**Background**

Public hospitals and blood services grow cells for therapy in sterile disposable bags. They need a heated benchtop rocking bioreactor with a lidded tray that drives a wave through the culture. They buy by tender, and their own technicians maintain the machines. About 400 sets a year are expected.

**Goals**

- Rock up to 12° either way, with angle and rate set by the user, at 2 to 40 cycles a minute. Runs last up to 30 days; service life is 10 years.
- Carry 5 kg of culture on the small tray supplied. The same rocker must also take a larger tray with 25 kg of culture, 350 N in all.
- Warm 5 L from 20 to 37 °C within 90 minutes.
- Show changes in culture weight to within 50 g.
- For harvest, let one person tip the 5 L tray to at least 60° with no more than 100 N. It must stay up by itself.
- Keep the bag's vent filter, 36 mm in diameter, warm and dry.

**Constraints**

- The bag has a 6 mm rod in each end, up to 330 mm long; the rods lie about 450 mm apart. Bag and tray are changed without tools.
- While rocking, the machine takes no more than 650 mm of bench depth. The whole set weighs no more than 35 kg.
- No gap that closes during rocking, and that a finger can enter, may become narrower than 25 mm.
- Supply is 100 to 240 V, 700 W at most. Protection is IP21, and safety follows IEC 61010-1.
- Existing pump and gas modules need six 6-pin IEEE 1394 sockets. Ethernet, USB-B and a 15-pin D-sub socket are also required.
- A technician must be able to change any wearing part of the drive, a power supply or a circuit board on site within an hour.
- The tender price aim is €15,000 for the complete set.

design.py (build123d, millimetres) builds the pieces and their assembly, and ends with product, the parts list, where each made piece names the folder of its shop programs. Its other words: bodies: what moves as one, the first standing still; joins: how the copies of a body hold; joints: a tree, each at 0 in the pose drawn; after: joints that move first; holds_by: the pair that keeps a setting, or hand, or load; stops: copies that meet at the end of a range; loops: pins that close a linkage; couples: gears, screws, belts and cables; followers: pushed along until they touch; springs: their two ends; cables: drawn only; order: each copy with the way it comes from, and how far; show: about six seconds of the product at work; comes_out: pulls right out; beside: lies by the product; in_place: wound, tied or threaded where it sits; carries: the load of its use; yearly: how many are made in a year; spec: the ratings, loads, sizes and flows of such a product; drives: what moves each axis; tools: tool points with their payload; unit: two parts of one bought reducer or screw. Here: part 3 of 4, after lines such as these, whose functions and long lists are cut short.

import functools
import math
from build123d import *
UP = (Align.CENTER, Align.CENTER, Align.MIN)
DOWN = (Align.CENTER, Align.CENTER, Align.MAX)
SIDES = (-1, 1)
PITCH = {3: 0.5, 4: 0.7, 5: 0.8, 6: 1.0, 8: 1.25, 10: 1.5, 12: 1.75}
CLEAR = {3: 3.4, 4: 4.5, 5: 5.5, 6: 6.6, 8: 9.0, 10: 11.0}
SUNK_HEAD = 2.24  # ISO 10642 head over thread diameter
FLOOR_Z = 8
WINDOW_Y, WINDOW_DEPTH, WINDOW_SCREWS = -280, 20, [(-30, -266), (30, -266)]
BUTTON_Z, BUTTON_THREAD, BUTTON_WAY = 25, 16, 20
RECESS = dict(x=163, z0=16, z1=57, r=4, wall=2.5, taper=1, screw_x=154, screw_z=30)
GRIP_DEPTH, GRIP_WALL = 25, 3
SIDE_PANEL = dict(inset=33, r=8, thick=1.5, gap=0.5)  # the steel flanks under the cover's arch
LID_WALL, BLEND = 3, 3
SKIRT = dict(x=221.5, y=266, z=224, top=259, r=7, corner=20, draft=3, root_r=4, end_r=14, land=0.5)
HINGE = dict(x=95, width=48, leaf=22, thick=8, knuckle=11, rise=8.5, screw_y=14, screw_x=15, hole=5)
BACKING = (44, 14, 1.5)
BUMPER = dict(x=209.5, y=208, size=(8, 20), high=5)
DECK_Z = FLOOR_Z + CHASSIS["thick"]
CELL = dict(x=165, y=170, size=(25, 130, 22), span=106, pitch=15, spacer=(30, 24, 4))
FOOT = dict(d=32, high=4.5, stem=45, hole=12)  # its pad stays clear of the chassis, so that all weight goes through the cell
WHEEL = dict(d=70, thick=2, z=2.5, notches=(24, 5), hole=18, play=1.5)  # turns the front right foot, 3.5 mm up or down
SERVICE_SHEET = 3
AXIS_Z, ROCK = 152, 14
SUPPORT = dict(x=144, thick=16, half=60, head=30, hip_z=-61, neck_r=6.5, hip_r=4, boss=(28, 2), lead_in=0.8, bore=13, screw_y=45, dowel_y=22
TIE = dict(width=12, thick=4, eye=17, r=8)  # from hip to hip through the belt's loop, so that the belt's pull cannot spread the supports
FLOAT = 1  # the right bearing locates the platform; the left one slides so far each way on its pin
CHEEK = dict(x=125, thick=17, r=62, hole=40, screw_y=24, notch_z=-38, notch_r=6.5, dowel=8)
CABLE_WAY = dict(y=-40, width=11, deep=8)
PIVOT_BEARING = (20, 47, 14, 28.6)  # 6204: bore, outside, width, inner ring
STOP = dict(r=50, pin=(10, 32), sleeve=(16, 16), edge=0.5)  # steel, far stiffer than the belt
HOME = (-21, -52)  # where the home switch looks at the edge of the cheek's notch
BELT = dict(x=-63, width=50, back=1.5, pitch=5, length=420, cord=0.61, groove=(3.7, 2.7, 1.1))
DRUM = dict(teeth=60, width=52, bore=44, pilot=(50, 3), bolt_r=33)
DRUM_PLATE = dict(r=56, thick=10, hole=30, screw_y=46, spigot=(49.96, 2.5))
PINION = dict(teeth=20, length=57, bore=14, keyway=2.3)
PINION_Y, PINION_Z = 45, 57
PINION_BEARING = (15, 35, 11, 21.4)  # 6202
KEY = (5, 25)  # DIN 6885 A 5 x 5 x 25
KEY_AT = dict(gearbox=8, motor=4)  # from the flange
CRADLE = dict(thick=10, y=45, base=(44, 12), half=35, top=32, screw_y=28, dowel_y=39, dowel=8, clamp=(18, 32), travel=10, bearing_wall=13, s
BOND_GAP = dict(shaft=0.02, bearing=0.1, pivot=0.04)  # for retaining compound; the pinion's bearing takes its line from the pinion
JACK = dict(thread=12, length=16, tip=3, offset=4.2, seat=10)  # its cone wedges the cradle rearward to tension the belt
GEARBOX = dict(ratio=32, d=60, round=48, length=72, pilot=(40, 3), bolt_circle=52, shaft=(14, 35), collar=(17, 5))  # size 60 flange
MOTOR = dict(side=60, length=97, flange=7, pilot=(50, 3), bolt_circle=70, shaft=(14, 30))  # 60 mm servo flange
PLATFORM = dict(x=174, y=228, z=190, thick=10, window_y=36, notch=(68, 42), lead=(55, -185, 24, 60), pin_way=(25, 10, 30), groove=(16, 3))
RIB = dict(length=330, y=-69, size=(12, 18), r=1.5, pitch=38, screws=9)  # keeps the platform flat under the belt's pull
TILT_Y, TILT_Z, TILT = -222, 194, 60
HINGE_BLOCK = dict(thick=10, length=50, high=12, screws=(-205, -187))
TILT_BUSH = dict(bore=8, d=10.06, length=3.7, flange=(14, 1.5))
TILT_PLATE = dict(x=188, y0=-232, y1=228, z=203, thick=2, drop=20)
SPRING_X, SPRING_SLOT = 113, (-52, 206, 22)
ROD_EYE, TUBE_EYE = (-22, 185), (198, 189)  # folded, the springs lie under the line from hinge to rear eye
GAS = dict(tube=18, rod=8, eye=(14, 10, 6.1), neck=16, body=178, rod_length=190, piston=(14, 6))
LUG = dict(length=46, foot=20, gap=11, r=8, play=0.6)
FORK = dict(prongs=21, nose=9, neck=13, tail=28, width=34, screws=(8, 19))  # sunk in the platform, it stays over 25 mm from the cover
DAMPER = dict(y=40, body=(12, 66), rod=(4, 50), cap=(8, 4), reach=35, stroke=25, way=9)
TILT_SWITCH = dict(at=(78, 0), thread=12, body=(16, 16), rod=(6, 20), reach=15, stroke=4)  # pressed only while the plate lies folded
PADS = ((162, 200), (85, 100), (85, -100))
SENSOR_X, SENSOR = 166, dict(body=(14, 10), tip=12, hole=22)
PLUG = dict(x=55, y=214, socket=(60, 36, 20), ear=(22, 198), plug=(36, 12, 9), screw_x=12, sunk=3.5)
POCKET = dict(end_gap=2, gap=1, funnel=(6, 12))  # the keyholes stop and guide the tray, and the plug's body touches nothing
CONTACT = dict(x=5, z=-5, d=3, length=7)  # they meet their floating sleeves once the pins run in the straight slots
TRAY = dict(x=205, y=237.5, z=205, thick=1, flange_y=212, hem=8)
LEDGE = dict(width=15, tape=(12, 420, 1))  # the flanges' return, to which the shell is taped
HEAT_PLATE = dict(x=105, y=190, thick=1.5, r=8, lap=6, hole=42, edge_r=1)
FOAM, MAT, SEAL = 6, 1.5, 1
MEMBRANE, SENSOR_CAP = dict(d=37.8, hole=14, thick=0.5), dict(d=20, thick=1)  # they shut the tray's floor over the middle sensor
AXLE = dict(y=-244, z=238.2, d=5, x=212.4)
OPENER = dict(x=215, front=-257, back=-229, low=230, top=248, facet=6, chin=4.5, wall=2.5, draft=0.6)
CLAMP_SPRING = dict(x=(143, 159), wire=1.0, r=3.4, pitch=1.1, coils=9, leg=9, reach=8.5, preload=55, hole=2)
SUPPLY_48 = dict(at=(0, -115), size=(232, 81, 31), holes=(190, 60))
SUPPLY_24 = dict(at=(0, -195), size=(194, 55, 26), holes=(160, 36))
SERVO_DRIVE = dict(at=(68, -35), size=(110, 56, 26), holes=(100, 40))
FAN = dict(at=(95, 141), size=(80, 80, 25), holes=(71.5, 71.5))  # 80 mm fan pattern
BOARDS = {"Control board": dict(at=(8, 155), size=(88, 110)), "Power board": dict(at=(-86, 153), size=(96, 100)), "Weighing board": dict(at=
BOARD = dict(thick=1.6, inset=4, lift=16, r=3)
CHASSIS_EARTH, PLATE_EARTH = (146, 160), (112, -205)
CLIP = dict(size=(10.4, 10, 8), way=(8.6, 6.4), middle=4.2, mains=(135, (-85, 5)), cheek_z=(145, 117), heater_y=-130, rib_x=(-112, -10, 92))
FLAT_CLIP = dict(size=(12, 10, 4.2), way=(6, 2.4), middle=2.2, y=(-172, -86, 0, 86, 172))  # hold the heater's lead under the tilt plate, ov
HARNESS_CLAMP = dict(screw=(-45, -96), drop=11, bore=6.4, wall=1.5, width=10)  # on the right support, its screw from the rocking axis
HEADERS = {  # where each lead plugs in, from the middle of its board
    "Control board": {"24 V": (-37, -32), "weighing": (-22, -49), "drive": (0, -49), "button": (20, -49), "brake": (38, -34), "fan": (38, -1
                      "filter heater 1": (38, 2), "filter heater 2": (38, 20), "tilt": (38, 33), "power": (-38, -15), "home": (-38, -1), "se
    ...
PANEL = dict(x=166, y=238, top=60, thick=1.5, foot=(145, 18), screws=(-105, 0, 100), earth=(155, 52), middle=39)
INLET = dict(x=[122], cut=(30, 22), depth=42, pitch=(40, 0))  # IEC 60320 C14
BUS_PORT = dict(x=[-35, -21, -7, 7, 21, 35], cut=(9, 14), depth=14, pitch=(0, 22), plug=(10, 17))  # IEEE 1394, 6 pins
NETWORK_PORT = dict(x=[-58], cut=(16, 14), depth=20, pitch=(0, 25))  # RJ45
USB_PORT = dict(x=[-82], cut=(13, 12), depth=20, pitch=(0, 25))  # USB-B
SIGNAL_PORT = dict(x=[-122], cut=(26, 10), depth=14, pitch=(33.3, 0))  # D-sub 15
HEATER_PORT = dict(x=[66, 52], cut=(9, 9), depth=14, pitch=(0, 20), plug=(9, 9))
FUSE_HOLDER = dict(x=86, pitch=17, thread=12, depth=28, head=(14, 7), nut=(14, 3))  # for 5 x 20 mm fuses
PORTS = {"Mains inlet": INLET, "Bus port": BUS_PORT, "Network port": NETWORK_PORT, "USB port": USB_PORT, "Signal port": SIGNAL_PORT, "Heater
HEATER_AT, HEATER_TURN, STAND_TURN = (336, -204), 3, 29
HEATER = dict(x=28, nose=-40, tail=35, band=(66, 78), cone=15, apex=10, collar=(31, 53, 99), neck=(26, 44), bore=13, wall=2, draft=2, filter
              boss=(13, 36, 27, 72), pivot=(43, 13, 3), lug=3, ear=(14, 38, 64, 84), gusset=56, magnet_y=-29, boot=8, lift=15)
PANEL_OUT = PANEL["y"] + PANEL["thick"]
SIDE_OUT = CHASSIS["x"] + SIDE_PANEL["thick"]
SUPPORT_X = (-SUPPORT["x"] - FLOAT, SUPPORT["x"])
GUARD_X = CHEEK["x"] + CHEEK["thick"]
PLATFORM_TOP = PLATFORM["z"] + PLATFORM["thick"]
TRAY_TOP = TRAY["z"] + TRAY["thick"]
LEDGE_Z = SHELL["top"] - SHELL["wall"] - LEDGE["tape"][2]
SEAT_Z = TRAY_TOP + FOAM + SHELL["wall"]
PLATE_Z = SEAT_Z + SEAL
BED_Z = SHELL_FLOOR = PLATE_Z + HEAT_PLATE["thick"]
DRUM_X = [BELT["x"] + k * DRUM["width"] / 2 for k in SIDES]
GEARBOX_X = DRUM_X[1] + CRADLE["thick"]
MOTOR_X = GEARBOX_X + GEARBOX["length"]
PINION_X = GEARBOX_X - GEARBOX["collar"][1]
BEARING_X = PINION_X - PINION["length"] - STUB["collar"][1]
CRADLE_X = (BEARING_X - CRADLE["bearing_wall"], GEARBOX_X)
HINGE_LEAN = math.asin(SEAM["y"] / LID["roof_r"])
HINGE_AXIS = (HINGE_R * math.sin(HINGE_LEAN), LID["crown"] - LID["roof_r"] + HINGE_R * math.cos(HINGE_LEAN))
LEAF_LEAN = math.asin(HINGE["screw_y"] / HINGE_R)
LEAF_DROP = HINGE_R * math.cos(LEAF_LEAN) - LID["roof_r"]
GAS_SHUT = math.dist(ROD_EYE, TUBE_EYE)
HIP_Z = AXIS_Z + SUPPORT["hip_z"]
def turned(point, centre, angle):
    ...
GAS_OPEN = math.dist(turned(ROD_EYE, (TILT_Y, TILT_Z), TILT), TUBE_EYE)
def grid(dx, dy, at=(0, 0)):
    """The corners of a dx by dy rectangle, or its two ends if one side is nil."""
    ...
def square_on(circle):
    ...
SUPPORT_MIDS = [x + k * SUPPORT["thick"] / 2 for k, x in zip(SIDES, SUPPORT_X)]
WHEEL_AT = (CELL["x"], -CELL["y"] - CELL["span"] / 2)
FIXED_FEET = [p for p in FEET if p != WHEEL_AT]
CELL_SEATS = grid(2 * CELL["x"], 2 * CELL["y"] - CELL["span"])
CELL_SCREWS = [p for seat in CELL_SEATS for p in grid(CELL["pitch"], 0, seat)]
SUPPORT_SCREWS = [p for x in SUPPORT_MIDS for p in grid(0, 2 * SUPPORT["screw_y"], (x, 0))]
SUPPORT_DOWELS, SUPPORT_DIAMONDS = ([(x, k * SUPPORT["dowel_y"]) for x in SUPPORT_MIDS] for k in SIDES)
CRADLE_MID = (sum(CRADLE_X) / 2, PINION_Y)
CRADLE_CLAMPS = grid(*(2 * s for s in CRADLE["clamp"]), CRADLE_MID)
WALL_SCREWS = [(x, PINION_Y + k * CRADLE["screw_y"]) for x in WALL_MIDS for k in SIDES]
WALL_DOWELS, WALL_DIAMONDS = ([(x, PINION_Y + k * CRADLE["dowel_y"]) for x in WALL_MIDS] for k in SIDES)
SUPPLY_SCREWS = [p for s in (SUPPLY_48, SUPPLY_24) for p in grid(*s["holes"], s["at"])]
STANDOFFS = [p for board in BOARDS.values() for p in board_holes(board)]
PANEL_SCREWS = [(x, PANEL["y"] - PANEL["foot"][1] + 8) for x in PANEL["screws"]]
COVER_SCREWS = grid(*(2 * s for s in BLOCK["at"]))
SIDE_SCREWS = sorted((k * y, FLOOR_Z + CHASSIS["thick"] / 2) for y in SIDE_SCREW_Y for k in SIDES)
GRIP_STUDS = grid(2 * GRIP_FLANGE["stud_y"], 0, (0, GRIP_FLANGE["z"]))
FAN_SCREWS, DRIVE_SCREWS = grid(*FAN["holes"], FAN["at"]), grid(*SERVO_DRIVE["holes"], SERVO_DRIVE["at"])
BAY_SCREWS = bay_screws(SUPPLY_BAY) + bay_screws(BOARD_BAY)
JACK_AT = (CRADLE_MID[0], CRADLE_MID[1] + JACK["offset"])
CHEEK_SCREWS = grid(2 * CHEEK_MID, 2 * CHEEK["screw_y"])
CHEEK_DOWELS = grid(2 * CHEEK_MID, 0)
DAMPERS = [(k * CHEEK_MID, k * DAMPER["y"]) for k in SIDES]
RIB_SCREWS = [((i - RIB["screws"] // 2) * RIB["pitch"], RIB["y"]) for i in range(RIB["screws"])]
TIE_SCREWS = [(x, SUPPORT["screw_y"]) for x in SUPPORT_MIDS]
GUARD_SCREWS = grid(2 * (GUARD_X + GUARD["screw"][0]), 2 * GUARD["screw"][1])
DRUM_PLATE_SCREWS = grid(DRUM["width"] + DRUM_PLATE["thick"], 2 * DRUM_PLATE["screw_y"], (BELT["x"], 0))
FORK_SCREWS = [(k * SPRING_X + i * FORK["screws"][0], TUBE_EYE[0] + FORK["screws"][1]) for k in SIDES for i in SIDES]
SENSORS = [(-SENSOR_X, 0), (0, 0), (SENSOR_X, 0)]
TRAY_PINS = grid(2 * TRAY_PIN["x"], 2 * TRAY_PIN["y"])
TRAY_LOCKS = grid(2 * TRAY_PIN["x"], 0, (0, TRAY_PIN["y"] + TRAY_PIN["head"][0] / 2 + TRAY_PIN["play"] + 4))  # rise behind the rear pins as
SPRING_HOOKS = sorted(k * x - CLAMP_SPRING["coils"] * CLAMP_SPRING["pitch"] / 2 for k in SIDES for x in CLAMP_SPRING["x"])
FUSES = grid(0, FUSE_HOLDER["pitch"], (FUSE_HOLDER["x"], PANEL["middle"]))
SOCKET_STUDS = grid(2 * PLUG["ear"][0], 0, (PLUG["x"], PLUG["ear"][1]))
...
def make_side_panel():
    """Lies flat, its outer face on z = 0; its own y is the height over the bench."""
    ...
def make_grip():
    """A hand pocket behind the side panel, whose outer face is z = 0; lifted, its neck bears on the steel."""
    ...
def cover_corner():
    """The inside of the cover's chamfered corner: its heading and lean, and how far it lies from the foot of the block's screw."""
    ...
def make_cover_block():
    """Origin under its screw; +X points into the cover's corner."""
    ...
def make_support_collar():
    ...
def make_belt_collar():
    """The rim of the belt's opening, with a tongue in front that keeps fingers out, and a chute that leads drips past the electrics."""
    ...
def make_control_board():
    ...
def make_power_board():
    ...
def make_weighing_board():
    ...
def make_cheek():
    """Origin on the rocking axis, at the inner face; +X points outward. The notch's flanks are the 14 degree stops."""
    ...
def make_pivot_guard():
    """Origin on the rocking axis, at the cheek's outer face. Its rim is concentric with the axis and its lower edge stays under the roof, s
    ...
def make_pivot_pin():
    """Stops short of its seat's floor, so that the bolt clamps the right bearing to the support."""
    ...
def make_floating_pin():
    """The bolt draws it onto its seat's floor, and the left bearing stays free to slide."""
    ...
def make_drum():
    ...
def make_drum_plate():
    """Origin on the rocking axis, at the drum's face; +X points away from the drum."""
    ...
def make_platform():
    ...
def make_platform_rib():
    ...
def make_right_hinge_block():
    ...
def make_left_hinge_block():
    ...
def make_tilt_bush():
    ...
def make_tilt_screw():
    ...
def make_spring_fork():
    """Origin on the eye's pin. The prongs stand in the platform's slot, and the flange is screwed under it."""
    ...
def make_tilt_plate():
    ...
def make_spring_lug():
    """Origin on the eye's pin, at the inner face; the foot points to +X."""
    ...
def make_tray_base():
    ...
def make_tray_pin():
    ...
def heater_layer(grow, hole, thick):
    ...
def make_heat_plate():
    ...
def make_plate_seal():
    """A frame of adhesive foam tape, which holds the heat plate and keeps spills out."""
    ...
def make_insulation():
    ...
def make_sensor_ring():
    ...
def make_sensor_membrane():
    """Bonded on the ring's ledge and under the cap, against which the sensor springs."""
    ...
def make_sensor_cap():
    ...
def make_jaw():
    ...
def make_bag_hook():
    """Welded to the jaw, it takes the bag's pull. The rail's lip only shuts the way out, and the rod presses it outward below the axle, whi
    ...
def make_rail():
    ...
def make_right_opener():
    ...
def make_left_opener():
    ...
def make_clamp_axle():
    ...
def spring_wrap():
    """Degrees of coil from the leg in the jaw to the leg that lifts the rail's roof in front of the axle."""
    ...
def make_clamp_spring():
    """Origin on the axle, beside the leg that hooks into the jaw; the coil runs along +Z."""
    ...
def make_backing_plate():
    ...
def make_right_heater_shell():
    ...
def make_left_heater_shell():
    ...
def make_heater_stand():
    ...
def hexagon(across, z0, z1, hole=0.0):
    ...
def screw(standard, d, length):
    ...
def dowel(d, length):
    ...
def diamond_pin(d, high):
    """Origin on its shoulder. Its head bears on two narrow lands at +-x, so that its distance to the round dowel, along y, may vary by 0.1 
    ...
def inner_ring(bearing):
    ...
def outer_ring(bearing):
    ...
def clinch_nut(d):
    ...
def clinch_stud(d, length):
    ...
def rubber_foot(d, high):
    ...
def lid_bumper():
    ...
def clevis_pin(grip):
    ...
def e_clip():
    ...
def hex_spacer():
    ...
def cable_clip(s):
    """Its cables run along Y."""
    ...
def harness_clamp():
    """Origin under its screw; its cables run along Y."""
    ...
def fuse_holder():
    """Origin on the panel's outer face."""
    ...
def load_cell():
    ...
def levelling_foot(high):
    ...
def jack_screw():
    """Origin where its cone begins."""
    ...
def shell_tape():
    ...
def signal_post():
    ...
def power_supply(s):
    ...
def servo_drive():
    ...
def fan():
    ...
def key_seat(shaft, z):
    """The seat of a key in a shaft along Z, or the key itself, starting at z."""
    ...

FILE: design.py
def gearbox():
    g = GEARBOX
    with BuildPart() as case:
        Cylinder(g["d"] / 2, g["round"], align=DOWN)
        with BuildSketch(top(-g["round"])):
            RectangleRounded(MOTOR["side"], MOTOR["side"], 4)
        extrude(amount=g["round"] - g["length"])
        Cylinder(g["pilot"][0] / 2 - 0.01, g["pilot"][1], align=UP)
        bore([Pos(0, 0, g["pilot"][1])], g["collar"][0] + 0.1, g["length"])
        back = underside(-g["length"], [(0, 0)])
        bore(back, 24.1, 42)
        bore([Pos(0, 0, -19.95)], 44.1, 20.1)  # room of the planet carrier
        bore(back, MOTOR["pilot"][0], MOTOR["pilot"][1] + 0.5)
        bore(on(top(0), square_on(g["bolt_circle"])), 5, 12)
        bore(underside(-g["length"], square_on(MOTOR["bolt_circle"])), 4, 12)
    return case.part


def gearbox_output():
    (d, length), (collar, high) = GEARBOX["shaft"], GEARBOX["collar"]
    r = (d - BOND_GAP["shaft"]) / 2
    with BuildPart() as shaft:
        add(round_piece([(0, -24), (5.05, -24), (5.05, -30), (22, -30), (22, -20), (collar / 2, -20), (collar / 2, high), (r, high), (r, length - 0.5), (r - 0.5, length), (0, length)]))
        add(key_seat(d, KEY_AT["gearbox"]), mode=Mode.SUBTRACT)
    return shaft.part


def gearbox_input():
    d, length = MOTOR["shaft"]
    back = -GEARBOX["length"]
    with BuildPart() as hub:
        add(round_piece([(d / 2, back + 4), (12, back + 4), (12, -40), (16, -40), (16, -30.05), (5, -30.05), (5, -24.05), (0, -24.05), (0, back + length + 1), (d / 2, back + length + 1)]))
        cut_box((0, d / 2 + PINION["keyway"]), (-KEY[0] / 2, KEY[0] / 2), (back, back + length))
    return hub.part


def motor():
    m = MOTOR
    with BuildPart() as case:
        with BuildSketch():
            RectangleRounded(m["side"], m["side"], 4)
        extrude(amount=-m["flange"])
        with BuildSketch(top(-m["flange"])) as body:
            Rectangle(m["side"], m["side"])
            chamfer(body.vertices(), 17)
        extrude(amount=m["flange"] - m["length"])
        Cylinder(m["pilot"][0] / 2 - 0.01, m["pilot"][1], align=UP)
        with Locations((0, -m["side"] / 2 - 5, -40), (0, -m["side"] / 2 - 5, -78)):  # power and encoder plugs
            Box(18, 10, 16)
        bore([Pos(0, 0, m["pilot"][1])], 15.1, m["length"] - 2)
        bore([Pos(0, 0, -14.95)], 28.6, 40.1)  # air gap round the magnets
        bore(on(top(0), square_on(m["bolt_circle"])), CLEAR[4], m["flange"])
    return case.part


def motor_rotor():
    d, length = MOTOR["shaft"]
    with BuildPart() as rotor:
        add(round_piece([(0, 5.1 - MOTOR["length"]), (7.5, 5.1 - MOTOR["length"]), (7.5, -55), (14, -55), (14, -15), (7.5, -15), (7.5, 3), (d / 2, 3), (d / 2, length - 0.5), (d / 2 - 0.5, length), (0, length)]))
        add(key_seat(d, KEY_AT["motor"]), mode=Mode.SUBTRACT)
    return rotor.part


def belt():
    def wrap(extra):
        big, small = tip_radius(DRUM["teeth"]) + extra, tip_radius(PINION["teeth"]) + extra
        run = math.dist((0, AXIS_Z), (PINION_Y, PINION_Z))
        heading, spread = math.degrees(math.atan2(PINION_Z - AXIS_Z, PINION_Y)), math.degrees(math.acos((big - small) / run))
        at = lambda centre, r, angle: turned((centre[0] + r, centre[1]), centre, heading + angle)
        drum, pinion = (0, AXIS_Z), (PINION_Y, PINION_Z)
        with BuildSketch() as loop:
            with BuildLine():
                ThreePointArc(at(drum, big, spread), at(drum, big, 180), at(drum, big, -spread))
                ThreePointArc(at(pinion, small, -spread), at(pinion, small, 0), at(pinion, small, spread))
                for k in SIDES:
                    Line(at(drum, big, k * spread), at(pinion, small, k * spread))
            make_face()
        return loop.sketch

    with BuildPart() as band:
        with BuildSketch(Plane.YZ):
            add(wrap(BELT["back"]))
            add(wrap(0.01), mode=Mode.SUBTRACT)
        extrude(amount=BELT["width"] / 2, both=True)
    return band.part


def home_switch():
    return round_piece([(0, -26), (4, -26), (4, 0), (0, 0)])


def gas_eye():
    outside, width, hole = GAS["eye"]
    with BuildPart() as eye:
        Cylinder(outside / 2, width, rotation=(0, 90, 0))
        Cylinder(GAS["rod"] / 2, GAS["neck"], align=UP)
        bore(facing(1, width / 2, [(0, 0)]), hole, width)
    return eye.part


def gas_spring():
    g, (piston, high) = GAS, GAS["piston"]
    end, stop = g["neck"] + g["body"], GAS_OPEN - g["rod_length"] + high
    with BuildPart() as cylinder:
        add(gas_eye())
        add(round_piece([(0, g["neck"]), (g["tube"] / 2 - 2, g["neck"]), (g["tube"] / 2, g["neck"] + 2), (g["tube"] / 2, end - 1), (g["tube"] / 2 - 1, end), (g["rod"] / 2 + 0.03, end),
                         (g["rod"] / 2 + 0.03, stop), (piston / 2 + 0.03, stop), (piston / 2 + 0.03, GAS_SHUT - g["rod_length"] - 5), (0, GAS_SHUT - g["rod_length"] - 5)]))
    return cylinder.part


def gas_spring_rod():
    g, (piston, high) = GAS, GAS["piston"]
    with BuildPart() as rod:
        add(gas_eye())
        add(round_piece([(0, g["neck"]), (g["rod"] / 2, g["neck"]), (g["rod"] / 2, g["rod_length"] - high), (piston / 2, g["rod_length"] - high), (piston / 2, g["rod_length"]), (0, g["rod_length"])]))
    return rod.part


def temperature_sensor():
    (body, high), tip, reach = SENSOR["body"], SENSOR["tip"], BED_Z + MEMBRANE["thick"] - PLATFORM_TOP
    return round_piece([(0, -9), (4, -9), (4, 0), (body / 2, 0), (body / 2, high - 1), (tip / 2, high), (tip / 2, reach - 1), (tip / 2 - 1, reach), (0, reach)])


def tray_socket():
    (width, length, high), (plug_x, _, plug_z), (flare, funnel) = PLUG["socket"], PLUG["plug"], POCKET["funnel"]
    side, t = plug_x / 2 + POCKET["gap"], TILT_PLATE["thick"]
    with BuildPart() as socket:
        with BuildSketch():
            RectangleRounded(width, length, 2, align=(Align.CENTER, Align.MAX))
        extrude(amount=-high)
        with BuildSketch():
            half = [(side, -POCKET_DEPTH), (side, -funnel), (side + flare, 0)]
            Polygon(*half, *[(-x, y) for x, y in half[::-1]], align=None)
        extrude(amount=t - plug_z - POCKET["gap"], mode=Mode.SUBTRACT)
        bore(rearward(-POCKET_DEPTH, grid(2 * CONTACT["x"], 0, (0, t + CONTACT["z"]))), CONTACT["d"], CONTACT["length"])
        studs = underside(-high, [(x - PLUG["x"], y - TILT_PLATE["y1"]) for x, y in SOCKET_STUDS])
        bore(studs, CLEAR[3], high)
        bore(studs, 10, high - 3)
    return socket.part


def tray_plug():
    _, length, high = PLUG["plug"]
    with BuildPart() as plug:
        Box(*PLUG["plug"], align=DOWN)
        with Locations(*rearward(-length / 2, grid(2 * CONTACT["x"], 0, (0, CONTACT["z"])))):
            Cylinder(CONTACT["d"] / 2, CONTACT["length"], align=DOWN)
        screws = underside(-high, grid(2 * PLUG["screw_x"], 0))
        bore(screws, CLEAR[3], high)
        bore(screws, 6.5, PLUG["sunk"])
    return plug.part


def plunger_case(s, outside):
    """The fixed part of a damper or switch, from the (radius, z) corners of its outside; the plunger's collar stops at both ends of the room in it."""
    d, length = s["rod"]
    r, free = d / 2 + 0.03, s["reach"] - length
    return round_piece([*outside, (r, outside[-1][1]), (r, free + 2), (r + 1, free + 2), (r + 1, free - s["stroke"]), (0, free - s["stroke"])])


def plunger(s):
    """Origin at its tip."""
    d, length = s["rod"]
    cap, high = s.get("cap", (d, 0))
    shoulder = [(d / 2, -high), (cap / 2, -high)] if high else []
    return round_piece([(0, -length), (d / 2 + 1, -length), (d / 2 + 1, 2 - length), (d / 2, 2 - length), *shoulder, (cap / 2, -1), (cap / 2 - 1, 0), (0, 0)])


def damper():
    d, length = DAMPER["body"]
    return plunger_case(DAMPER, [(0, -length), (d / 2, -length), (d / 2, 0)])


def tilt_switch():
    (d, length), r = TILT_SWITCH["body"], TILT_SWITCH["thread"] / 2
    with BuildPart() as switch:
        add(plunger_case(TILT_SWITCH, [(0, -length), (d / 2, -length), (d / 2, 0), (r, 0), (r, PLATFORM["thick"])]))
        for k in SIDES:
            cut_box((k * (d / 2 - 1), k * d), (-d, d), (-length, 0))  # spanner flats
    return switch.part

def hinge_leaf(way):
    """A leaf of the friction hinge, origin on its pin; way 1 lies behind it, on the lid."""
    h, middle = HINGE, HINGE["width"] * 0.42
    low, r = -LEAF_DROP, h["knuckle"] / 2
    with BuildPart() as leaf:
        with BuildSketch(top(low)) as plan:
            with Locations((0, way * (h["leaf"] + 1.2) / 2)):
                Rectangle(h["width"], h["leaf"] - 1.2)
            fillet(plan.vertices().filter_by(lambda v: abs(v.Y) > 5), 5)
        extrude(amount=h["thick"])
        fillet(leaf.edges().group_by(Axis.Z)[-1].filter_by(lambda e: abs(e.center().Y) > 2), 2)
        Cylinder(r, h["width"], rotation=(0, 90, 0))
        if way > 0:
            bore(facing(1, middle / 2 + 0.05, [(0, 0)]), h["knuckle"] + 0.6, middle + 0.1)
            bore(facing(1, h["width"] / 2 - 2, [(0, 0)]), 5.04, h["width"] - 4)
        else:
            for k in SIDES:
                bore(facing(k, k * h["width"] / 2, [(0, 0)]), h["knuckle"] + 0.6, (h["width"] - middle) / 2)
            Cylinder(2.5, h["width"] - 4.2, rotation=(0, 90, 0))
        bore(underside(low, grid(2 * h["screw_x"], 0, (0, way * h["screw_y"]))), 4, h["thick"] - 1.5)
    return leaf.part


def port(p):
    """A panel connector, origin on the panel's inner face, +Z outward."""
    (width, high), (dx, dy) = p["cut"], p["pitch"]
    with BuildPart() as connector:
        with BuildSketch():
            RectangleRounded(max(width + 2.5, dx + 7), max(high + 2.5, dy + 6), 1)
        extrude(amount=-5)
        with BuildSketch(top(-p["depth"])):
            RectangleRounded(width, high, 1)
        extrude(amount=p["depth"] + PANEL["thick"] + 3)
        cut_box((1.5 - width / 2, width / 2 - 1.5), (1.5 - high / 2, high / 2 - 1.5), (-3, 9))
        bore(on(top(0), grid(dx, dy)), 3, 5)
    return connector.part


def port_plug(p, length):
    width, high = p["cut"]
    with BuildPart() as plug:
        Box(width - 2.96, high - 2.96, 7, align=DOWN)
        with BuildSketch():
            RectangleRounded(*p["plug"], 2)
        extrude(amount=length)
    return plug.part


def power_button():
    r = BUTTON_THREAD / 2
    return round_piece([(0, -34), (r - 1, -34), (r - 1, -22), (r, -22), (r, 0), (9.3, 0), (9.3, 0.8), (8.6, 1.5), (7, 1.5), (7, -2), (0, -2)])


def button_cap():
    return round_piece([(0, -2), (6.95, -2), (6.95, 1.3), (6.5, 1.6), (0, 1.6)])


def heater_foil():
    low, high = HEATER["band"]
    with BuildPart() as foil:
        add(tube(HEATER["filter_d"] + 0.4, HEATER["seat"] - 0.04, low + 1, high - 1))
        split(bisect_by=Plane.YZ.offset(2))
    return foil.part


def cable_boot():
    with BuildPart() as boot:
        add(round_piece([(0, -4.5), (2.7, -4.5), (3.7, -HEATER["wall"]), (3, -HEATER["wall"]), (3, 0), (6, 0), (6, 3), (3.5, 4.5), (2.5, HEATER["boot"]), (0, HEATER["boot"])]))
    return boot.part


# ======================================================================== where the copies stand
HALF_TURN = Rot(0, 0, 180)
ENDS = [Location(), HALF_TURN]  # the front clamp, then the rear one
ON_AXIS, ON_PINION, ON_TILT, ON_AXLE = [(0, AXIS_Z)], [(PINION_Y, PINION_Z)], [(TILT_Y, TILT_Z)], [(AXLE["y"], AXLE["z"])]
GEARBOX_AT, MOTOR_AT = facing(-1, GEARBOX_X, ON_PINION)[0], facing(-1, MOTOR_X, ON_PINION)[0]
HEATER_PLACE = Pos(*HEATER_AT) * Rot(0, 0, HEATER_TURN)
BOARD_Z, SERVICE_Z = FLOOR_Z + BOARD["lift"], FLOOR_Z - SERVICE_SHEET
CELL_Z = DECK_Z + CELL["spacer"][2]
BEARING_OUT = CHEEK["x"] + CHEEK["thick"] - PIVOT_BEARING[2]
EARTH_STUDS = [rearward(PANEL_OUT, [PANEL["earth"]])[0] * Rot(180, 0, 0), Pos(*PLATE_EARTH, SERVICE_Z)]
EARTH_SEATS = [EARTH_STUDS[0] * Pos(0, 0, PANEL["thick"]), Pos(*PLATE_EARTH, FLOOR_Z), Pos(*CHASSIS_EARTH, DECK_Z)]
JACK_Z = DECK_Z + (SUNK_HEAD * JACK["seat"] - JACK["thread"]) / 2 - JACK["offset"]
SIDE_FACES = [end * Plane.YZ.offset(SIDE_OUT).location for end in ENDS[::-1]]
LUG_GRIP = LUG["gap"] + 2 * TILT_PLATE["thick"]
RIB_Z, RIB_BACK = PLATFORM["z"] - RIB["size"][1] / 2, RIB["y"] + RIB["size"][0] / 2
CLAMP_AT = Pos(0, 0, AXIS_Z) * facing(-1, SUPPORT["x"], [HARNESS_CLAMP["screw"]])[0]
DAMPER_TIPS = (TILT_PLATE["z"] - TILT_PLATE["thick"], TILT_PLATE["z"])  # the left one meets a spring lug's foot


def both_sides(x, points, way=1):
    """Left, then right, looking outward (way 1) or inward."""
    return [place for k in SIDES for place in facing(k * way, k * x, points)]


def mirrored(x, z):
    return [Pos(-x, 0, z) * HALF_TURN, Pos(x, 0, z)]


def leaves(way):
    return [Pos(k * HINGE["x"], *HINGE_AXIS) * Rot(-math.degrees(HINGE_LEAN + way * LEAF_LEAN), 0, 0) for k in SIDES]


def gas_frames(start, end):
    return [Plane((k * SPRING_X, *start), x_dir=(1, 0, 0), z_dir=(0, end[0] - start[0], end[1] - start[1])).location for k in SIDES]


def clips(grip, eye):
    return [Pos(k * (SPRING_X - grip / 2 - LUG["play"] - 0.025), *eye) * Rot(0, -90 * k, 0) * Rot(0, 0, 90 + 90 * k) for k in SIDES]


BACKING_Z = -LEAF_DROP - LID_WALL - 0.05 - BACKING[2]
AT = {
    "Load cell": [Pos(x, y, CELL_Z) * Rot(0, 0, 180 * (y < 0)) for x, y in grid(2 * CELL["x"], 2 * CELL["y"])],
    "Cell spacer": on(top(DECK_Z), CELL_SEATS),
    "Cell screw": underside(FLOOR_Z, CELL_SCREWS),
    "Foot": on(top(0), FIXED_FEET),
    "Foot nut": on(top(CELL_Z + CELL["size"][2]), FIXED_FEET),
    "Support": [Pos(SUPPORT_X[0], 0, AXIS_Z) * HALF_TURN, Pos(SUPPORT_X[1], 0, AXIS_Z)],
    "Support dowel": on(top(FLOOR_Z), SUPPORT_DOWELS),
    "Support diamond pin": on(top(DECK_Z), SUPPORT_DIAMONDS),
    "Support screw": underside(FLOOR_Z, SUPPORT_SCREWS),
    "Tie screw": on(top(HIP_Z + TIE["thick"]), TIE_SCREWS),
    "Stop pin": both_sides(CHEEK["x"] + 2, [(0, AXIS_Z - STOP["r"])]),
    "Stop sleeve": both_sides(CHEEK["x"] + 2, [(0, AXIS_Z - STOP["r"])]),
    "Wall screw": underside(DECK_Z, WALL_SCREWS),
    "Wall dowel": on(top(DECK_Z + 1), WALL_DOWELS),
    "Wall diamond pin": on(top(DECK_Z + CRADLE["thick"]), WALL_DIAMONDS),
    "Cradle washer": underside(FLOOR_Z, CRADLE_CLAMPS),
    "Cradle screw": underside(FLOOR_Z - 1.6, CRADLE_CLAMPS),
    "Gearbox screw": [GEARBOX_AT * p for p in on(top(CRADLE["thick"]), square_on(GEARBOX["bolt_circle"]))],
    "Motor screw": [MOTOR_AT * p for p in underside(-MOTOR["flange"], square_on(MOTOR["bolt_circle"]))],
    "Key": [GEARBOX_AT * Pos(0, 0, KEY_AT["gearbox"]), MOTOR_AT * Pos(0, 0, KEY_AT["motor"])],
    "Service screw": underside(SERVICE_Z, BAY_SCREWS),
    "Supply screw": underside(SERVICE_Z, SUPPLY_SCREWS),
    "Drive screw": underside(SERVICE_Z, DRIVE_SCREWS),
    "Drive nut": on(top(FLOOR_Z + 3), DRIVE_SCREWS),
    "Fan screw": underside(SERVICE_Z, FAN_SCREWS),
    "Fan nut": on(top(FLOOR_Z + FAN["size"][2]), FAN_SCREWS),
    "Board spacer": on(top(FLOOR_Z), STANDOFFS),
    "Spacer screw": underside(SERVICE_Z, STANDOFFS),
    "Earth stud": EARTH_STUDS,
    "Earth washer": EARTH_SEATS,
    "Earth nut": [seat * Pos(0, 0, 0.8) for seat in EARTH_SEATS[:2]],
    "Fuse holder": rearward(PANEL_OUT, FUSES),
    "Fuse nut": [p * Rot(180, 0, 0) for p in rearward(PANEL["y"], FUSES)],
    "Mains clip": on(top(DECK_Z), [(CLIP["mains"][0], y) for y in CLIP["mains"][1]]),
    "Harness clip": [*[place * Rot(0, 0, 90) for place in facing(-1, CHEEK["x"] + CABLE_WAY["deep"], [(CABLE_WAY["y"], z) for z in CLIP["cheek_z"]])],
                     *underside(PLATFORM["z"], [(PLUG["x"], CLIP["heater_y"])]), *[place * Rot(0, 0, 90) for place in rearward(RIB_BACK, [(x, RIB_Z) for x in CLIP["rib_x"]])]],
    "Lead clip": underside(TILT_PLATE["z"], [(PLUG["x"], y) for y in FLAT_CLIP["y"]]),
    "Board screw": on(top(BOARD_Z + BOARD["thick"]), STANDOFFS),
    "Panel nut": on(top(DECK_Z + PANEL["thick"]), PANEL_SCREWS),
    "Panel screw": underside(FLOOR_Z, PANEL_SCREWS),
    "Bezel nut": [p * Rot(180, 0, 0) for p in rearward(PANEL["y"], BEZEL_SCREWS)],
    "Bezel screw": rearward(PANEL_OUT + RECESS["wall"], BEZEL_SCREWS),
    **{name: rearward(PANEL["y"], [(x, PANEL["middle"]) for x in p["x"]]) for name, p in PORTS.items()},
    "Port screw": rearward(PANEL_OUT, PORT_SCREWS),
    "Signal post": rearward(PANEL_OUT, SIGNAL_POSTS),
    "Bus jumper": rearward(PANEL_OUT + 3, [(x, PANEL["middle"]) for x in BUS_PORT["x"]]),
    "Window insert": underside(DECK_Z, WINDOW_SCREWS),
    "Window screw": underside(FLOOR_Z, WINDOW_SCREWS),
    "Side panel": SIDE_FACES,
    "Side screw": [side * Pos(*p) for side in SIDE_FACES for p in SIDE_SCREWS],
    "Grip": SIDE_FACES,
    "Grip stud": [side * p for side in SIDE_FACES for p in underside(0, GRIP_STUDS)],
    "Grip nut": [side * p for side in SIDE_FACES for p in underside(-SIDE_PANEL["thick"] - GRIP_WALL, GRIP_STUDS)],
    "Support collar": ENDS[::-1],
    "Cover block": [Pos(x, y, DECK_Z) * Rot(0, 0, 180 * (x < 0) + math.copysign(cover_corner()[0], x * y)) for x, y in COVER_SCREWS],
    "Cover insert": underside(DECK_Z, COVER_SCREWS),
    "Cover screw": underside(FLOOR_Z, COVER_SCREWS),
    "Cheek": mirrored(CHEEK["x"], AXIS_Z),
    "Cheek dowel": on(top(PLATFORM["z"] - 7), CHEEK_DOWELS),
    "Cheek screw": on(top(PLATFORM_TOP), CHEEK_SCREWS),
    "Rib screw": on(top(PLATFORM_TOP), RIB_SCREWS),
    "Damper": on(top(PLATFORM["z"]), DAMPERS),
    "Damper rod": [Pos(x, y, z) for (x, y), z in zip(DAMPERS, DAMPER_TIPS)],
    "Pivot guard": mirrored(GUARD_X, AXIS_Z),
    "Guard screw": on(top(PLATFORM_TOP), GUARD_SCREWS),
    "Pivot bearing inner ring": both_sides(BEARING_OUT, ON_AXIS),
    "Pivot bearing outer ring": both_sides(BEARING_OUT, ON_AXIS),
    "Pivot washer": [facing(k, x + k * SUPPORT["thick"], ON_AXIS)[0] for k, x in zip(SIDES, SUPPORT_X)],
    "Pivot bolt": [facing(k, x + k * (SUPPORT["thick"] + 2), ON_AXIS)[0] for k, x in zip(SIDES, SUPPORT_X)],
    "Drum plate": [Pos(DRUM_X[0], 0, AXIS_Z) * HALF_TURN, Pos(DRUM_X[1], 0, AXIS_Z)],
    "Drum screw": [Pos(0, 0, AXIS_Z) * p for k, x in zip(SIDES, DRUM_X) for p in facing(k, x + k * DRUM_PLATE["thick"], square_on(2 * DRUM["bolt_r"]))],
    "Drum plate screw": on(top(PLATFORM_TOP), DRUM_PLATE_SCREWS),
    "Spring fork": [Pos(k * SPRING_X, *TUBE_EYE) for k in SIDES],
    "Fork screw": on(top(PLATFORM_TOP), FORK_SCREWS),
    "Block screw": both_sides(PLATFORM["x"] + HINGE_BLOCK["thick"], [(y, PLATFORM_TOP - PLATFORM["thick"] / 2) for y in HINGE_BLOCK["screws"]]),
    "Rest pad": underside(PLATFORM_TOP, [(k * x, y) for x, y in PADS for k in SIDES]),
    "Lock washer": underside(PLATFORM["z"], TRAY_LOCKS),
    "Tray lock": underside(PLATFORM["z"] - 1.6, TRAY_LOCKS),
    "Temperature sensor": on(top(PLATFORM_TOP), SENSORS),
    "Tilt bush": both_sides(TILT_PLATE["x"] - TILT_PLATE["thick"] - TILT_BUSH["flange"][1], ON_TILT),
    "Tilt screw": both_sides(PLATFORM["x"] + HINGE_BLOCK["thick"], ON_TILT),
    "Spring lug": [Pos(k * SPRING_X + i * LUG["gap"] / 2, *ROD_EYE) * Rot(0, 0, 180 * (i < 0)) for k in SIDES for i in SIDES],
    "Gas spring": gas_frames(TUBE_EYE, ROD_EYE),
    "Gas spring rod": gas_frames(ROD_EYE, TUBE_EYE),
    "Lug pin": both_sides(SPRING_X + LUG_GRIP / 2, [ROD_EYE]),
    "Lug clip": clips(LUG_GRIP, ROD_EYE),
    "Fork pin": both_sides(SPRING_X + FORK["prongs"] / 2, [TUBE_EYE]),
    "Fork clip": clips(FORK["prongs"], TUBE_EYE),
    "Socket stud": underside(TRAY["z"], SOCKET_STUDS),
    "Socket nut": underside(TILT_PLATE["z"] - 3, SOCKET_STUDS),
    "Tray pin": underside(TRAY["z"], TRAY_PINS),
    "Tray pin washer": on(top(TRAY_TOP), TRAY_PINS),
    "Tray pin nut": on(top(TRAY_TOP + 1), TRAY_PINS),
    "Shell tape": on(top(LEDGE_Z), grid(2 * (TRAY["x"] - LEDGE["width"]) + LEDGE["tape"][0], 0)),
    "Plug nut": on(top(TRAY_TOP), PLUG_SCREWS),
    "Plug screw": underside(TRAY["z"] - PLUG["plug"][2] + PLUG["sunk"], PLUG_SCREWS),
    "Jaw": ENDS,
    "Bag hook": ENDS,
    "Rail": ENDS,
    "Right opener": ENDS,
    "Left opener": ENDS,
    "Clamp axle": [end * facing(1, 0, ON_AXLE)[0] for end in ENDS],
    "Opener screw": [end * p for end in ENDS for p in both_sides(OPENER["x"], ON_AXLE)],
    "Clamp spring": [end * Pos(x, *ON_AXLE[0]) * Plane.YZ.location for end in ENDS for x in SPRING_HOOKS],
    "Lid bumper": on(top(SKIRT["top"] - LID_WALL), grid(2 * BUMPER["x"], 2 * BUMPER["y"])),
    "Hinge": leaves(1),
    "Hinge leaf": leaves(-1),
    "Backing plate": [leaf * Pos(0, way * HINGE["screw_y"], BACKING_Z) for way in (1, -1) for leaf in leaves(way)],
    "Hinge screw": [leaf * p for way in (1, -1) for leaf in leaves(way) for p in underside(BACKING_Z, grid(2 * HINGE["screw_x"], 0, (0, way * HINGE["screw_y"])))],
    "Heater foil": [HEATER_PLACE * HALF_TURN, HEATER_PLACE],
    "Heater magnet": [HEATER_PLACE * p for p in both_sides(0, [(HEATER["magnet_y"], sum(HEATER["band"]) / 2)])],
}


def placed(name, piece):
    return [place * piece for place in AT[name]]


if __name__ == "__main__":
    button = Pos(0, WINDOW_Y, BUTTON_Z) * Rot(90, 0, 0)
    assembly = Compound(children=[
        Pos(0, 0, FLOOR_Z) * make_chassis(),  # Chassis-1
        *placed("Cell spacer", make_cell_spacer()),  # Cell spacer
        *placed("Load cell", load_cell()),  # Load cell
        *placed("Cell screw", screw("ISO10642", 6, 25)),  # Cell screw
        *placed("Foot", levelling_foot(FOOT["high"])),  # Foot
        *placed("Foot nut", hexagon(13, 0, 4, 8)),  # Foot nut
        Pos(*WHEEL_AT) * levelling_foot(WHEEL["z"]),  # Adjusting foot-1
        Pos(*WHEEL_AT, WHEEL["z"]) * make_foot_wheel(),  # Foot wheel-1
        Pos(*WHEEL_AT, WHEEL["z"] + WHEEL["thick"]) * hexagon(13, 0, 4, 8),  # Wheel nut-1
        *placed("Support", make_support()),  # Support
        *placed("Support dowel", dowel(6, 18)),  # Support dowel
        *placed("Support diamond pin", diamond_pin(6, 10)),  # Support diamond pin
        *placed("Support screw", screw("ISO10642", 8, 25)),  # Support screw
        Pos(sum(SUPPORT_MIDS) / 2, SUPPORT["screw_y"], HIP_Z) * make_support_tie(),  # Support tie-1
        *placed("Tie screw", screw("ISO4017", 8, 20)),  # Tie screw
        CLAMP_AT * harness_clamp(),  # Harness clamp-1
        CLAMP_AT * Pos(0, 0, HARNESS_CLAMP["wall"]) * screw("ISO7380", 4, 10),  # Harness screw-1
        *placed("Stop pin", dowel(*STOP["pin"])),  # Stop pin
        *placed("Stop sleeve", make_stop_sleeve()),  # Stop sleeve
        facing(1, 1 - SUPPORT["x"], [(-HOME[0], AXIS_Z + HOME[1])])[0] * home_switch(),  # Home switch-1
        facing(-1, SUPPORT_X[0] - SUPPORT["thick"], [(-HOME[0], AXIS_Z + HOME[1])])[0] * hexagon(13, 0, 4, 8),  # Switch nut-1
        Pos(*CRADLE_MID, DECK_Z) * make_cradle_foot(),  # Cradle foot-1
        Pos(DRUM_X[1], *ON_PINION[0]) * make_gearbox_wall(),  # Gearbox wall-1
        Pos(CRADLE_X[0], *ON_PINION[0]) * make_bearing_wall(),  # Bearing wall-1
        *placed("Wall screw", screw("ISO10642", 5, 20)),  # Wall screw
        *placed("Wall dowel", dowel(5, 16)),  # Wall dowel
        *placed("Wall diamond pin", diamond_pin(5, 7)),  # Wall diamond pin
        *placed("Cradle washer", tube(6.4, 12, 0, 1.6)),  # Cradle washer
        *placed("Cradle screw", screw("ISO7380", 6, 20)),  # Cradle screw
        Pos(*JACK_AT, JACK_Z) * jack_screw(),  # Jack screw-1
        GEARBOX_AT * gearbox(),  # Gearbox-1
        GEARBOX_AT * gearbox_output(),  # Gearbox output-1
        GEARBOX_AT * gearbox_input(),  # Gearbox input-1
        *placed("Gearbox screw", screw("ISO10642", 5, 20)),  # Gearbox screw
        MOTOR_AT * motor(),  # Motor-1
        MOTOR_AT * motor_rotor(),  # Motor rotor-1
        *placed("Motor screw", screw("ISO4762", 4, 16)),  # Motor screw
        *placed("Key", key_seat(PINION["bore"], 0)),  # Key
        facing(-1, PINION_X, ON_PINION)[0] * make_pinion(),  # Pinion-1
        facing(-1, PINION_X - PINION["length"], ON_PINION)[0] * make_pinion_stub(),  # Pinion stub-1
        facing(-1, BEARING_X, ON_PINION)[0] * inner_ring(PINION_BEARING),  # Pinion bearing inner ring-1
        facing(-1, BEARING_X, ON_PINION)[0] * outer_ring(PINION_BEARING),  # Pinion bearing outer ring-1
        Pos(BELT["x"], 0, 0) * belt(),  # Belt-1
        Pos(0, 0, SERVICE_Z) * make_supply_plate(),  # Supply plate-1
        Pos(0, 0, SERVICE_Z) * make_board_plate(),  # Board plate-1
        *placed("Service screw", screw("ISO10642", 4, 10)),  # Service screw
        Pos(*SUPPLY_48["at"], FLOOR_Z) * power_supply(SUPPLY_48),  # Motor supply-1
        Pos(*SUPPLY_24["at"], FLOOR_Z) * power_supply(SUPPLY_24),  # Logic supply-1
        *placed("Supply screw", screw("ISO10642", 3, 8)),  # Supply screw
        Pos(*SERVO_DRIVE["at"], FLOOR_Z) * servo_drive(),  # Servo drive-1
        *placed("Drive screw", screw("ISO10642", 4, 12)),  # Drive screw
        *placed("Drive nut", hexagon(7, 0, 5, 4)),  # Drive nut
        Pos(*FAN["at"], FLOOR_Z) * fan(),  # Fan-1
        *placed("Fan screw", screw("ISO10642", 4, 35)),  # Fan screw
        *placed("Fan nut", hexagon(7, 0, 5, 4)),  # Fan nut
        *placed("Board spacer", hex_spacer()),  # Board spacer
        *placed("Spacer screw", screw("ISO10642", 3, 8)),  # Spacer screw
        Pos(*BOARDS["Control board"]["at"], BOARD_Z) * make_control_board(),  # Control board-1
        Pos(*BOARDS["Power board"]["at"], BOARD_Z) * make_power_board(),  # Power board-1
        Pos(*BOARDS["Weighing board"]["at"], BOARD_Z) * make_weighing_board(),  # Weighing board-1
        *placed("Board screw", screw("ISO7380", 3, 6)),  # Board screw
        make_rear_panel(),  # Rear panel-1
        *placed("Panel nut", clinch_nut(4)),  # Panel nut
        *placed("Panel screw", screw("ISO10642", 4, 12)),  # Panel screw
        *placed("Bezel nut", clinch_nut(3)),  # Bezel nut
        *placed("Earth stud", clinch_stud(4, 10)),  # Earth stud
        *placed("Earth washer", tube(4.3, 8, 0, 0.8)),  # Earth washer
        *placed("Earth nut", hexagon(7, 0, 3.2, 4)),  # Earth nut
        EARTH_SEATS[2] * Pos(0, 0, 0.8) * screw("ISO7380", 4, 8),  # Earth screw-1
        *placed("Mains clip", cable_clip(CLIP)),  # Mains clip
        *placed("Fuse holder", fuse_holder()),  # Fuse holder
        *placed("Fuse nut", hexagon(FUSE_HOLDER["nut"][0], 0, FUSE_HOLDER["nut"][1], FUSE_HOLDER["thread"])),  # Fuse nut
        *placed("Mains inlet", port(INLET)),  # Mains inlet
        *placed("Bus port", port(BUS_PORT)),  # Bus port
        *placed("Network port", port(NETWORK_PORT)),  # Network port
        *placed("USB port", port(USB_PORT)),  # USB port
        *placed("Signal port", port(SIGNAL_PORT)),  # Signal port
        *placed("Heater port", port(HEATER_PORT)),  # Heater port
        *placed("Port screw", screw("ISO7380", 3, 6)),  # Port screw
        *placed("Signal post", signal_post()),  # Signal post
        *placed("Bus jumper", port_plug(BUS_PORT, 20)),  # Bus jumper
        AT["Heater port"][0] * Pos(0, 0, PANEL["thick"] + 3) * port_plug(HEATER_PORT, 28),  # Heater plug-1
        Pos(0, WINDOW_Y, 0) * make_window(),  # Window-1
        *placed("Window insert", tube(3, 4, -6, 0)),  # Window insert
        *placed("Window screw", screw("ISO10642", 3, 16)),  # Window screw
        button * power_button(),  # Power button-1
        button * button_cap(),  # Button cap-1
        make_cover(),  # Cover-1
        *placed("Side panel", make_side_panel()),  # Side panel
        *placed("Side screw", screw("ISO7380", 4, 10)),  # Side screw
        *placed("Grip", make_grip()),  # Grip
        *placed("Grip stud", clinch_stud(3, 10)),  # Grip stud
        *placed("Grip nut", hexagon(5.5, 0, 4, 3)),  # Grip nut
        *placed("Cover block", make_cover_block()),  # Cover block
        *placed("Cover insert", tube(4, 5, -8, 0)),  # Cover insert
        *placed("Cover screw", screw("ISO10642", 4, 16)),  # Cover screw
        make_belt_collar(),  # Belt collar-1
        *placed("Support collar", make_support_collar()),  # Support collar
        make_rear_bezel(),  # Rear bezel-1
        *placed("Bezel screw", screw("ISO7380", 3, 6)),  # Bezel screw
        Pos(0, 0, PLATFORM["z"]) * make_platform(),  # Platform-1
        *placed("Cheek", make_cheek()),  # Cheek
        *placed("Cheek dowel", dowel(5, 16)),  # Cheek dowel
        *placed("Cheek screw", screw("ISO10642", 6, 20)),  # Cheek screw
        Pos(0, RIB["y"], RIB_Z) * make_platform_rib(),  # Platform rib-1
        *placed("Rib screw", screw("ISO10642", 6, 20)),  # Rib screw
        *placed("Damper", damper()),  # Damper
        *placed("Damper rod", plunger(DAMPER)),  # Damper rod
        Pos(*TILT_SWITCH["at"], PLATFORM["z"]) * tilt_switch(),  # Tilt switch-1
        Pos(*TILT_SWITCH["at"], TILT_PLATE["z"]) * plunger(TILT_SWITCH),  # Switch plunger-1
        *placed("Pivot guard", make_pivot_guard()),  # Pivot guard
        *placed("Guard screw", screw("ISO10642", 5, 20)),  # Guard screw
        *placed("Pivot bearing inner ring", inner_ring(PIVOT_BEARING)),  # Pivot bearing inner ring
        *placed("Pivot bearing outer ring", outer_ring(PIVOT_BEARING)),  # Pivot bearing outer ring
        facing(-1, BEARING_OUT, ON_AXIS)[0] * make_pivot_pin(),  # Pivot pin-1
        facing(1, FLOAT - BEARING_OUT, ON_AXIS)[0] * make_floating_pin(),  # Floating pin-1
        *placed("Pivot washer", tube(10.5, 20, 0, 2)),  # Pivot washer
        *placed("Pivot bolt", screw("ISO4017", 10, 20)),  # Pivot bolt
        facing(1, DRUM_X[0], ON_AXIS)[0] * make_drum(),  # Drum-1
        *placed("Drum plate", make_drum_plate()),  # Drum plate
        *placed("Drum screw", screw("ISO10642", 6, 20)),  # Drum screw
        *placed("Drum plate screw", screw("ISO10642", 5, 20)),  # Drum plate screw
        *placed("Spring fork", make_spring_fork()),  # Spring fork
        *placed("Fork screw", screw("ISO10642", 5, 20)),  # Fork screw
        Pos(-PLATFORM["x"], *ON_TILT[0]) * make_left_hinge_block(),  # Left hinge block-1
        Pos(PLATFORM["x"], *ON_TILT[0]) * make_right_hinge_block(),  # Right hinge block-1
        *placed("Block screw", screw("ISO10642", 4, 20)),  # Block screw
        *placed("Rest pad", rubber_foot(10, 3)),  # Rest pad
        *placed("Lock washer", tube(8.4, 16, 0, 1.6)),  # Lock washer
        *placed("Tray lock", screw("ISO4762", 8, 16)),  # Tray lock
        *placed("Harness clip", cable_clip(CLIP)),  # Harness clip
        *placed("Temperature sensor", temperature_sensor()),  # Temperature sensor
        make_tilt_plate(),  # Tilt plate-1
        *placed("Tilt bush", make_tilt_bush()),  # Tilt bush
        *placed("Tilt screw", make_tilt_screw()),  # Tilt screw
        *placed("Spring lug", make_spring_lug()),  # Spring lug
        *placed("Lead clip", cable_clip(FLAT_CLIP)),  # Lead clip
        *placed("Gas spring", gas_spring()),  # Gas spring
        *placed("Gas spring rod", gas_spring_rod()),  # Gas spring rod
        *placed("Lug pin", clevis_pin(LUG_GRIP)),  # Lug pin
        *placed("Lug clip", e_clip()),  # Lug clip
        *placed("Fork pin", clevis_pin(FORK["prongs"])),  # Fork pin
        *placed("Fork clip", e_clip()),  # Fork clip
        Pos(PLUG["x"], TILT_PLATE["y1"], TILT_PLATE["z"]) * tray_socket(),  # Tray socket-1
        *placed("Socket stud", clinch_stud(3, 10)),  # Socket stud
        *placed("Socket nut", hexagon(5.5, 0, 4, 3)),  # Socket nut
        make_tray_base(),  # Tray base-1
        *placed("Tray pin", make_tray_pin()),  # Tray pin
        *placed("Tray pin washer", tube(5.3, 10, 0, 1)),  # Tray pin washer
        *placed("Tray pin nut", hexagon(8, 0, 6.2, 5)),  # Tray pin nut
        Pos(PLUG["x"], PLUG["y"], TRAY["z"]) * tray_plug(),  # Tray plug-1
        *placed("Plug nut", clinch_nut(3)),  # Plug nut
        *placed("Plug screw", screw("ISO4762", 3, 8)),  # Plug screw
        *placed("Jaw", make_jaw()),  # Jaw
        *placed("Bag hook", make_bag_hook()),  # Bag hook
        Pos(0, 0, TRAY_TOP) * make_insulation(),  # Insulation-1
        *placed("Shell tape", shell_tape()),  # Shell tape
        make_tray_shell(),  # Tray shell-1
        Pos(0, 0, PLATE_Z - MAT) * heater_layer(-HEAT_PLATE["lap"] - 2, HEAT_PLATE["hole"] + 4, MAT),  # Heater mat-1
        Pos(0, 0, SEAT_Z) * make_plate_seal(),  # Plate seal-1
        Pos(0, 0, PLATE_Z) * make_heat_plate(),  # Heat plate-1
        Pos(0, 0, BED_Z) * make_sensor_ring(),  # Sensor ring-1
        Pos(0, 0, BED_Z) * make_sensor_membrane(),  # Sensor membrane-1

        Pos(0, 0, BED_Z + MEMBRANE["thick"]) * make_sensor_cap(),  # Sensor cap-1
        *placed("Clamp spring", make_clamp_spring()),  # Clamp spring
        *placed("Clamp axle", make_clamp_axle()),  # Clamp axle
        *placed("Rail", make_rail()),  # Rail
        *placed("Right opener", make_right_opener()),  # Right opener
        *placed("Left opener", make_left_opener()),  # Left opener
        *placed("Opener screw", screw("ISO10642", 3, 10)),  # Opener screw
        make_lid(),  # Lid-1
        *placed("Lid bumper", lid_bumper()),  # Lid bumper
        make_lid_hook(),  # Lid hook-1
        make_hatch(),  # Hatch-1
        *placed("Hinge", hinge_leaf(1)),  # Hinge
        *placed("Hinge leaf", hinge_leaf(-1)),  # Hinge leaf
        *placed("Backing plate", make_backing_plate()),  # Backing plate
        *placed("Hinge screw", screw("ISO7380", 4, 10)),  # Hinge screw
        Pos(*HEATER_AT) * Rot(0, 0, STAND_TURN) * make_heater_stand(),  # Heater stand-1
        HEATER_PLACE * make_left_heater_shell(),  # Left heater shell-1
        HEATER_PLACE * make_right_heater_shell(),  # Right heater shell-1
        HEATER_PLACE * Pos(0, HEATER["pivot"][0], HEATER["band"][0] + 1) * dowel(HEATER["pivot"][2], 18),  # Heater pin-1
        *placed("Heater foil", heater_foil()),  # Heater foil
        *placed("Heater magnet", round_piece([(0, 0), (3, 0), (3, 3), (0, 3)])),  # Heater magnet
        HEATER_PLACE * facing(1, HEATER["boss"][1], [HEATER["boss"][2:]])[0] * cable_boot(),  # Cable boot-1
    ])


# ======================================================================== the product
def every(*names):
    return [f"{name}-{i + 1}" for name in names for i in range(len(AT.get(name, [0])))]


def some(name, *numbers):
    return [f"{name}-{n}" for n in numbers]


def made(material, finish, **more):
    return dict(material=material, finish=finish, **more)


def unit(name, finish, grams, **more):
    return dict(bought=name, finish=finish, grams=grams, **more)


def threads(d, points, z0, z1, male=False, pitch=None):
    return [{"male": male, "d": d, "pitch": pitch or PITCH[d], "from": [x, y, z0], "to": [x, y, z1]} for x, y in points]


def joined(first, others, how):
    return [[first, other, how] for other in others]


def paired(firsts, seconds, how):
    return [[a, b, how] for a, b in zip(firsts, seconds)]


LEFT, RIGHT, FRONT, BACK, ABOVE, BELOW = [-1, 0, 0], [1, 0, 0], [0, -1, 0], [0, 1, 0], [0, 0, 1], [0, 0, -1]


def put(copies, way=None, travel=40):
    copies = every(copies) if isinstance(copies, str) and copies[0] != "@" else [copies] if isinstance(copies, str) else copies
    return {"put": copies, "from": way, "travel": travel} if way else {"put": copies}


def from_sides(name, travel=40, way=1):
    """The left copies from the left and the right ones from the right; way -1: both from the middle."""
    copies = every(name)
    half = len(copies) // 2
    return [put(copies[:half], [-way, 0, 0], travel), put(copies[half:], [way, 0, 0], travel)]


def header(board, name):
    (x, y), (dx, dy) = BOARDS[board + " board"]["at"], HEADERS[board + " board"][name]
    return x + dx, y + dy, BOARD_Z + BOARD["thick"]


def plugged(board, name, rise=22, high=0):
    """The end of a lead that comes down into a header, or onto a terminal that is so high."""
    x, y, z = header(board, name)
    return [(x, y, z + rise), (x, y, z + high)]


def cable(d, colour, *legs):
    """Legs are lists of points on the base, or (body, points)."""
    points = [(body, p) for leg in legs for body, run in [leg if isinstance(leg, tuple) else ("base", leg)] for p in run]
    heading = lambda i: Vector(points[min(i + 1, len(points) - 1)][1]) - Vector(points[max(i - 1, 0)][1])
    return {"d": d, "finish": colour + " rubber", "through": [[body, list(p), [round(v, 3) for v in heading(i).normalized()]] for i, (body, p) in enumerate(points)]}


def pair(d, colours, apart, *legs):
    """Two wires side by side, each so far from the way that the legs give."""
    wires = [cable(d, colour, *legs) for colour in colours]
    for k, wire in zip(SIDES, wires):
        for point in wire["through"]:
            point[1] = [p + k * a for p, a in zip(point[1], apart)]
    return wires


def port_lead(name, i, d, socket, *way):
    p = PORTS[name]
    x, y = p["x"][i], PANEL["y"] - p["depth"]
    return cable(d, "grey", [(x, y, PANEL["middle"]), (x, y - 6, PANEL["middle"] + 2), *way], plugged("Control", socket))


def mains_wire(colour, lane, start, end):
    """Along the right edge of the chassis, through its clips."""
    x, (front, back), z = CLIP["mains"][0] + 2.7 * lane, CLIP["mains"][1], DECK_Z + CLIP["middle"]
    return cable(2.5, colour, start, [(x + 6, 100, 26), (x + 1, 65, z), (x, back + 15, z), (x, back - 15, z), (x, front + 20, z), (x, front - 6, z)], end)


def fuse_wires(colour, lane, z):
    """From the inlet to a fuse holder's end, and from its side to the motor supply."""
    x, y, tab = FUSE_HOLDER["x"], PANEL["y"] - FUSE_HOLDER["depth"], (z + PANEL["middle"]) / 2
    return [cable(2.5, colour, [(114, PANEL["y"] - INLET["depth"], tab), (111, 188, tab + 0.5), (98, 187, z), (x + 1, 198, z), (x, y, z)]),
            mains_wire(colour, lane, [(x + 5, y + 5, z), (99, y, z + 2), (102, 195, z + 9), (120, 187, z + 8), (139 + 2.7 * lane, 184, tab + 3.5), (143 + 2.7 * lane, 160, 33)],
                       [(130 + 2.7 * lane, -108 - 4 * lane, 23), (116, -116 - 6 * lane, 24)])]


def harness_lead(d, colour, lane, start, *end):
    """One of five leads that run as a bundle: down the right cheek's groove, in a loop with 17 mm of slack at full rock to the clamp on the support, and on under the motor."""
    x, y, (high, low) = CHEEK["x"] + CABLE_WAY["deep"] - CLIP["middle"], CABLE_WAY["y"], CLIP["cheek_z"]
    clamp = (CLAMP_AT * Pos(-HARNESS_CLAMP["drop"], 0, HARNESS_CLAMP["bore"] / 2 + HARNESS_CLAMP["wall"])).position
    moving = [(x, y, high + 8), (x, y, high - 5), (x, y, low + 5), (x, y, low - 8), (x + 1, y - 6, 95)]
    fixed = [(134, -66, 79), (137, -75, 63), (139, -68, 49), *[tuple(clamp + (0, dy, 0)) for dy in (-8, 0, 8)], (135, -22, 38), (126, -4, 25), (125, 14, UNDER_DRIVE), (125, 84, UNDER_DRIVE), (122, 96, 38), (112, 106, 60)]
    way = [Vector(p) for p in moving + fixed]
    frames = [Plane(p, z_dir=way[min(i + 1, len(way) - 1)] - way[max(i - 1, 0)]) for i, p in enumerate(way)]
    across = [(Vector(1, 0, 0) - f.z_dir * f.z_dir.X).normalized() for f in frames]
    points = [tuple(round(v, 2) for v in f.origin + a * lane[0] + f.z_dir.cross(a) * lane[1]) for f, a in zip(frames, across)]
    return cable(d, colour, *start, ("platform", points[:len(moving)]), points[len(moving):], *end)


def sensor_lead(lane, *start):
    return harness_lead(2, "white", lane, [("platform", start)], [(60, 135 + 2 * lane[0], 68), (0, 160 + 2 * lane[0], 64)], plugged("Control", "sensors"))


def along_rib(lane, *xs):
    """Behind the platform's rib, through its clips."""
    return [(x, RIB_BACK + 2.4, RIB_Z + 2.4 * lane) for x in xs]


def foil_lead(right, left=()):
    """From the inner end of the filter heater's boot, between the ribs, to a foil: its points in the right half, then in the left one."""
    _, x, y, z = HEATER["boss"]
    return [(body, [tuple((HEATER_PLACE * Pos(*p, z)).position) for p in points]) for body, points in (("right shell", [(x - 4, y), *right]), ("left shell", left))]


def board_steps(name):
    first = 4 * list(BOARDS).index(name) + 1
    corners = lambda piece: some(piece, *range(first, first + 4))
    return [put(corners("Board spacer"), ABOVE), put(corners("Spacer screw"), BELOW), put(name, ABOVE), put(corners("Board screw"), ABOVE)]


def side_steps(n):
    outside, inside = (LEFT, RIGHT) if n == 1 else (RIGHT, LEFT)
    steps = [put(some("Side panel", n)), put(some("Grip stud", 2 * n - 1, 2 * n), outside), put(some("Grip", n), inside), put(some("Grip nut", 2 * n - 1, 2 * n), inside)]
    return [{"group": f"side {n}", "steps": steps}, put(f"@side {n}", outside), put(some("Side screw", *range(4 * n - 3, 4 * n + 1)), outside)]


def clamp_steps(n):
    way = 3 - 2 * n  # the rear clamp is the front one turned round
    right, left = [way, 0, 0], [-way, 0, 0]
    return [put(some("Clamp spring", *range(4 * n - 3, 4 * n + 1)), ABOVE), put(some("Clamp axle", n), right, 430), {"put": some("Rail", n), "path": [[0, -3.2 * way, 0], [0, 0, 40]]},
            put(some("Right opener", n), right, 50), put(some("Left opener", n), left, 50),
            put(some("Opener screw", 2 * n), right), put(some("Opener screw", 2 * n - 1), left)]


def spring_joints(side, x):
    axis = [0, (ROD_EYE[0] - TUBE_EYE[0]) / GAS_SHUT, (ROD_EYE[1] - TUBE_EYE[1]) / GAS_SHUT]
    return [{"name": f"{side} spring swing", "type": "hinge", "on": "platform", "moves": f"{side} spring", "at": [x, *TUBE_EYE], "axis": LEFT, "range": [0, 32]},
            {"name": f"{side} spring stroke", "type": "slide", "on": f"{side} spring", "moves": f"{side} rod", "at": [x, *TUBE_EYE], "axis": axis, "range": [-1, GAS_OPEN - GAS_SHUT]}]


def plunger_joint(name, s, at, tip):
    free = PLATFORM["z"] + s["reach"] - tip
    return {"name": name, "type": "slide", "on": "platform", "moves": name, "at": [*at, tip], "axis": ABOVE, "range": [free - s["stroke"], free]}


def spring_tips(n):
    s, place, wrap = CLAMP_SPRING, AT["Clamp spring"][n], spring_wrap()
    hook, tip = place * Pos(s["r"], -s["leg"], 0), place * Rot(0, 0, wrap) * Pos(s["r"], s["reach"], s["pitch"] * wrap / 360)
    return {"copy": f"Clamp spring-{n + 1}", "from": ["tilt", list(hook.position)], "to": ["front clamp" if n < len(SPRING_HOOKS) else "rear clamp", list(tip.position)]}
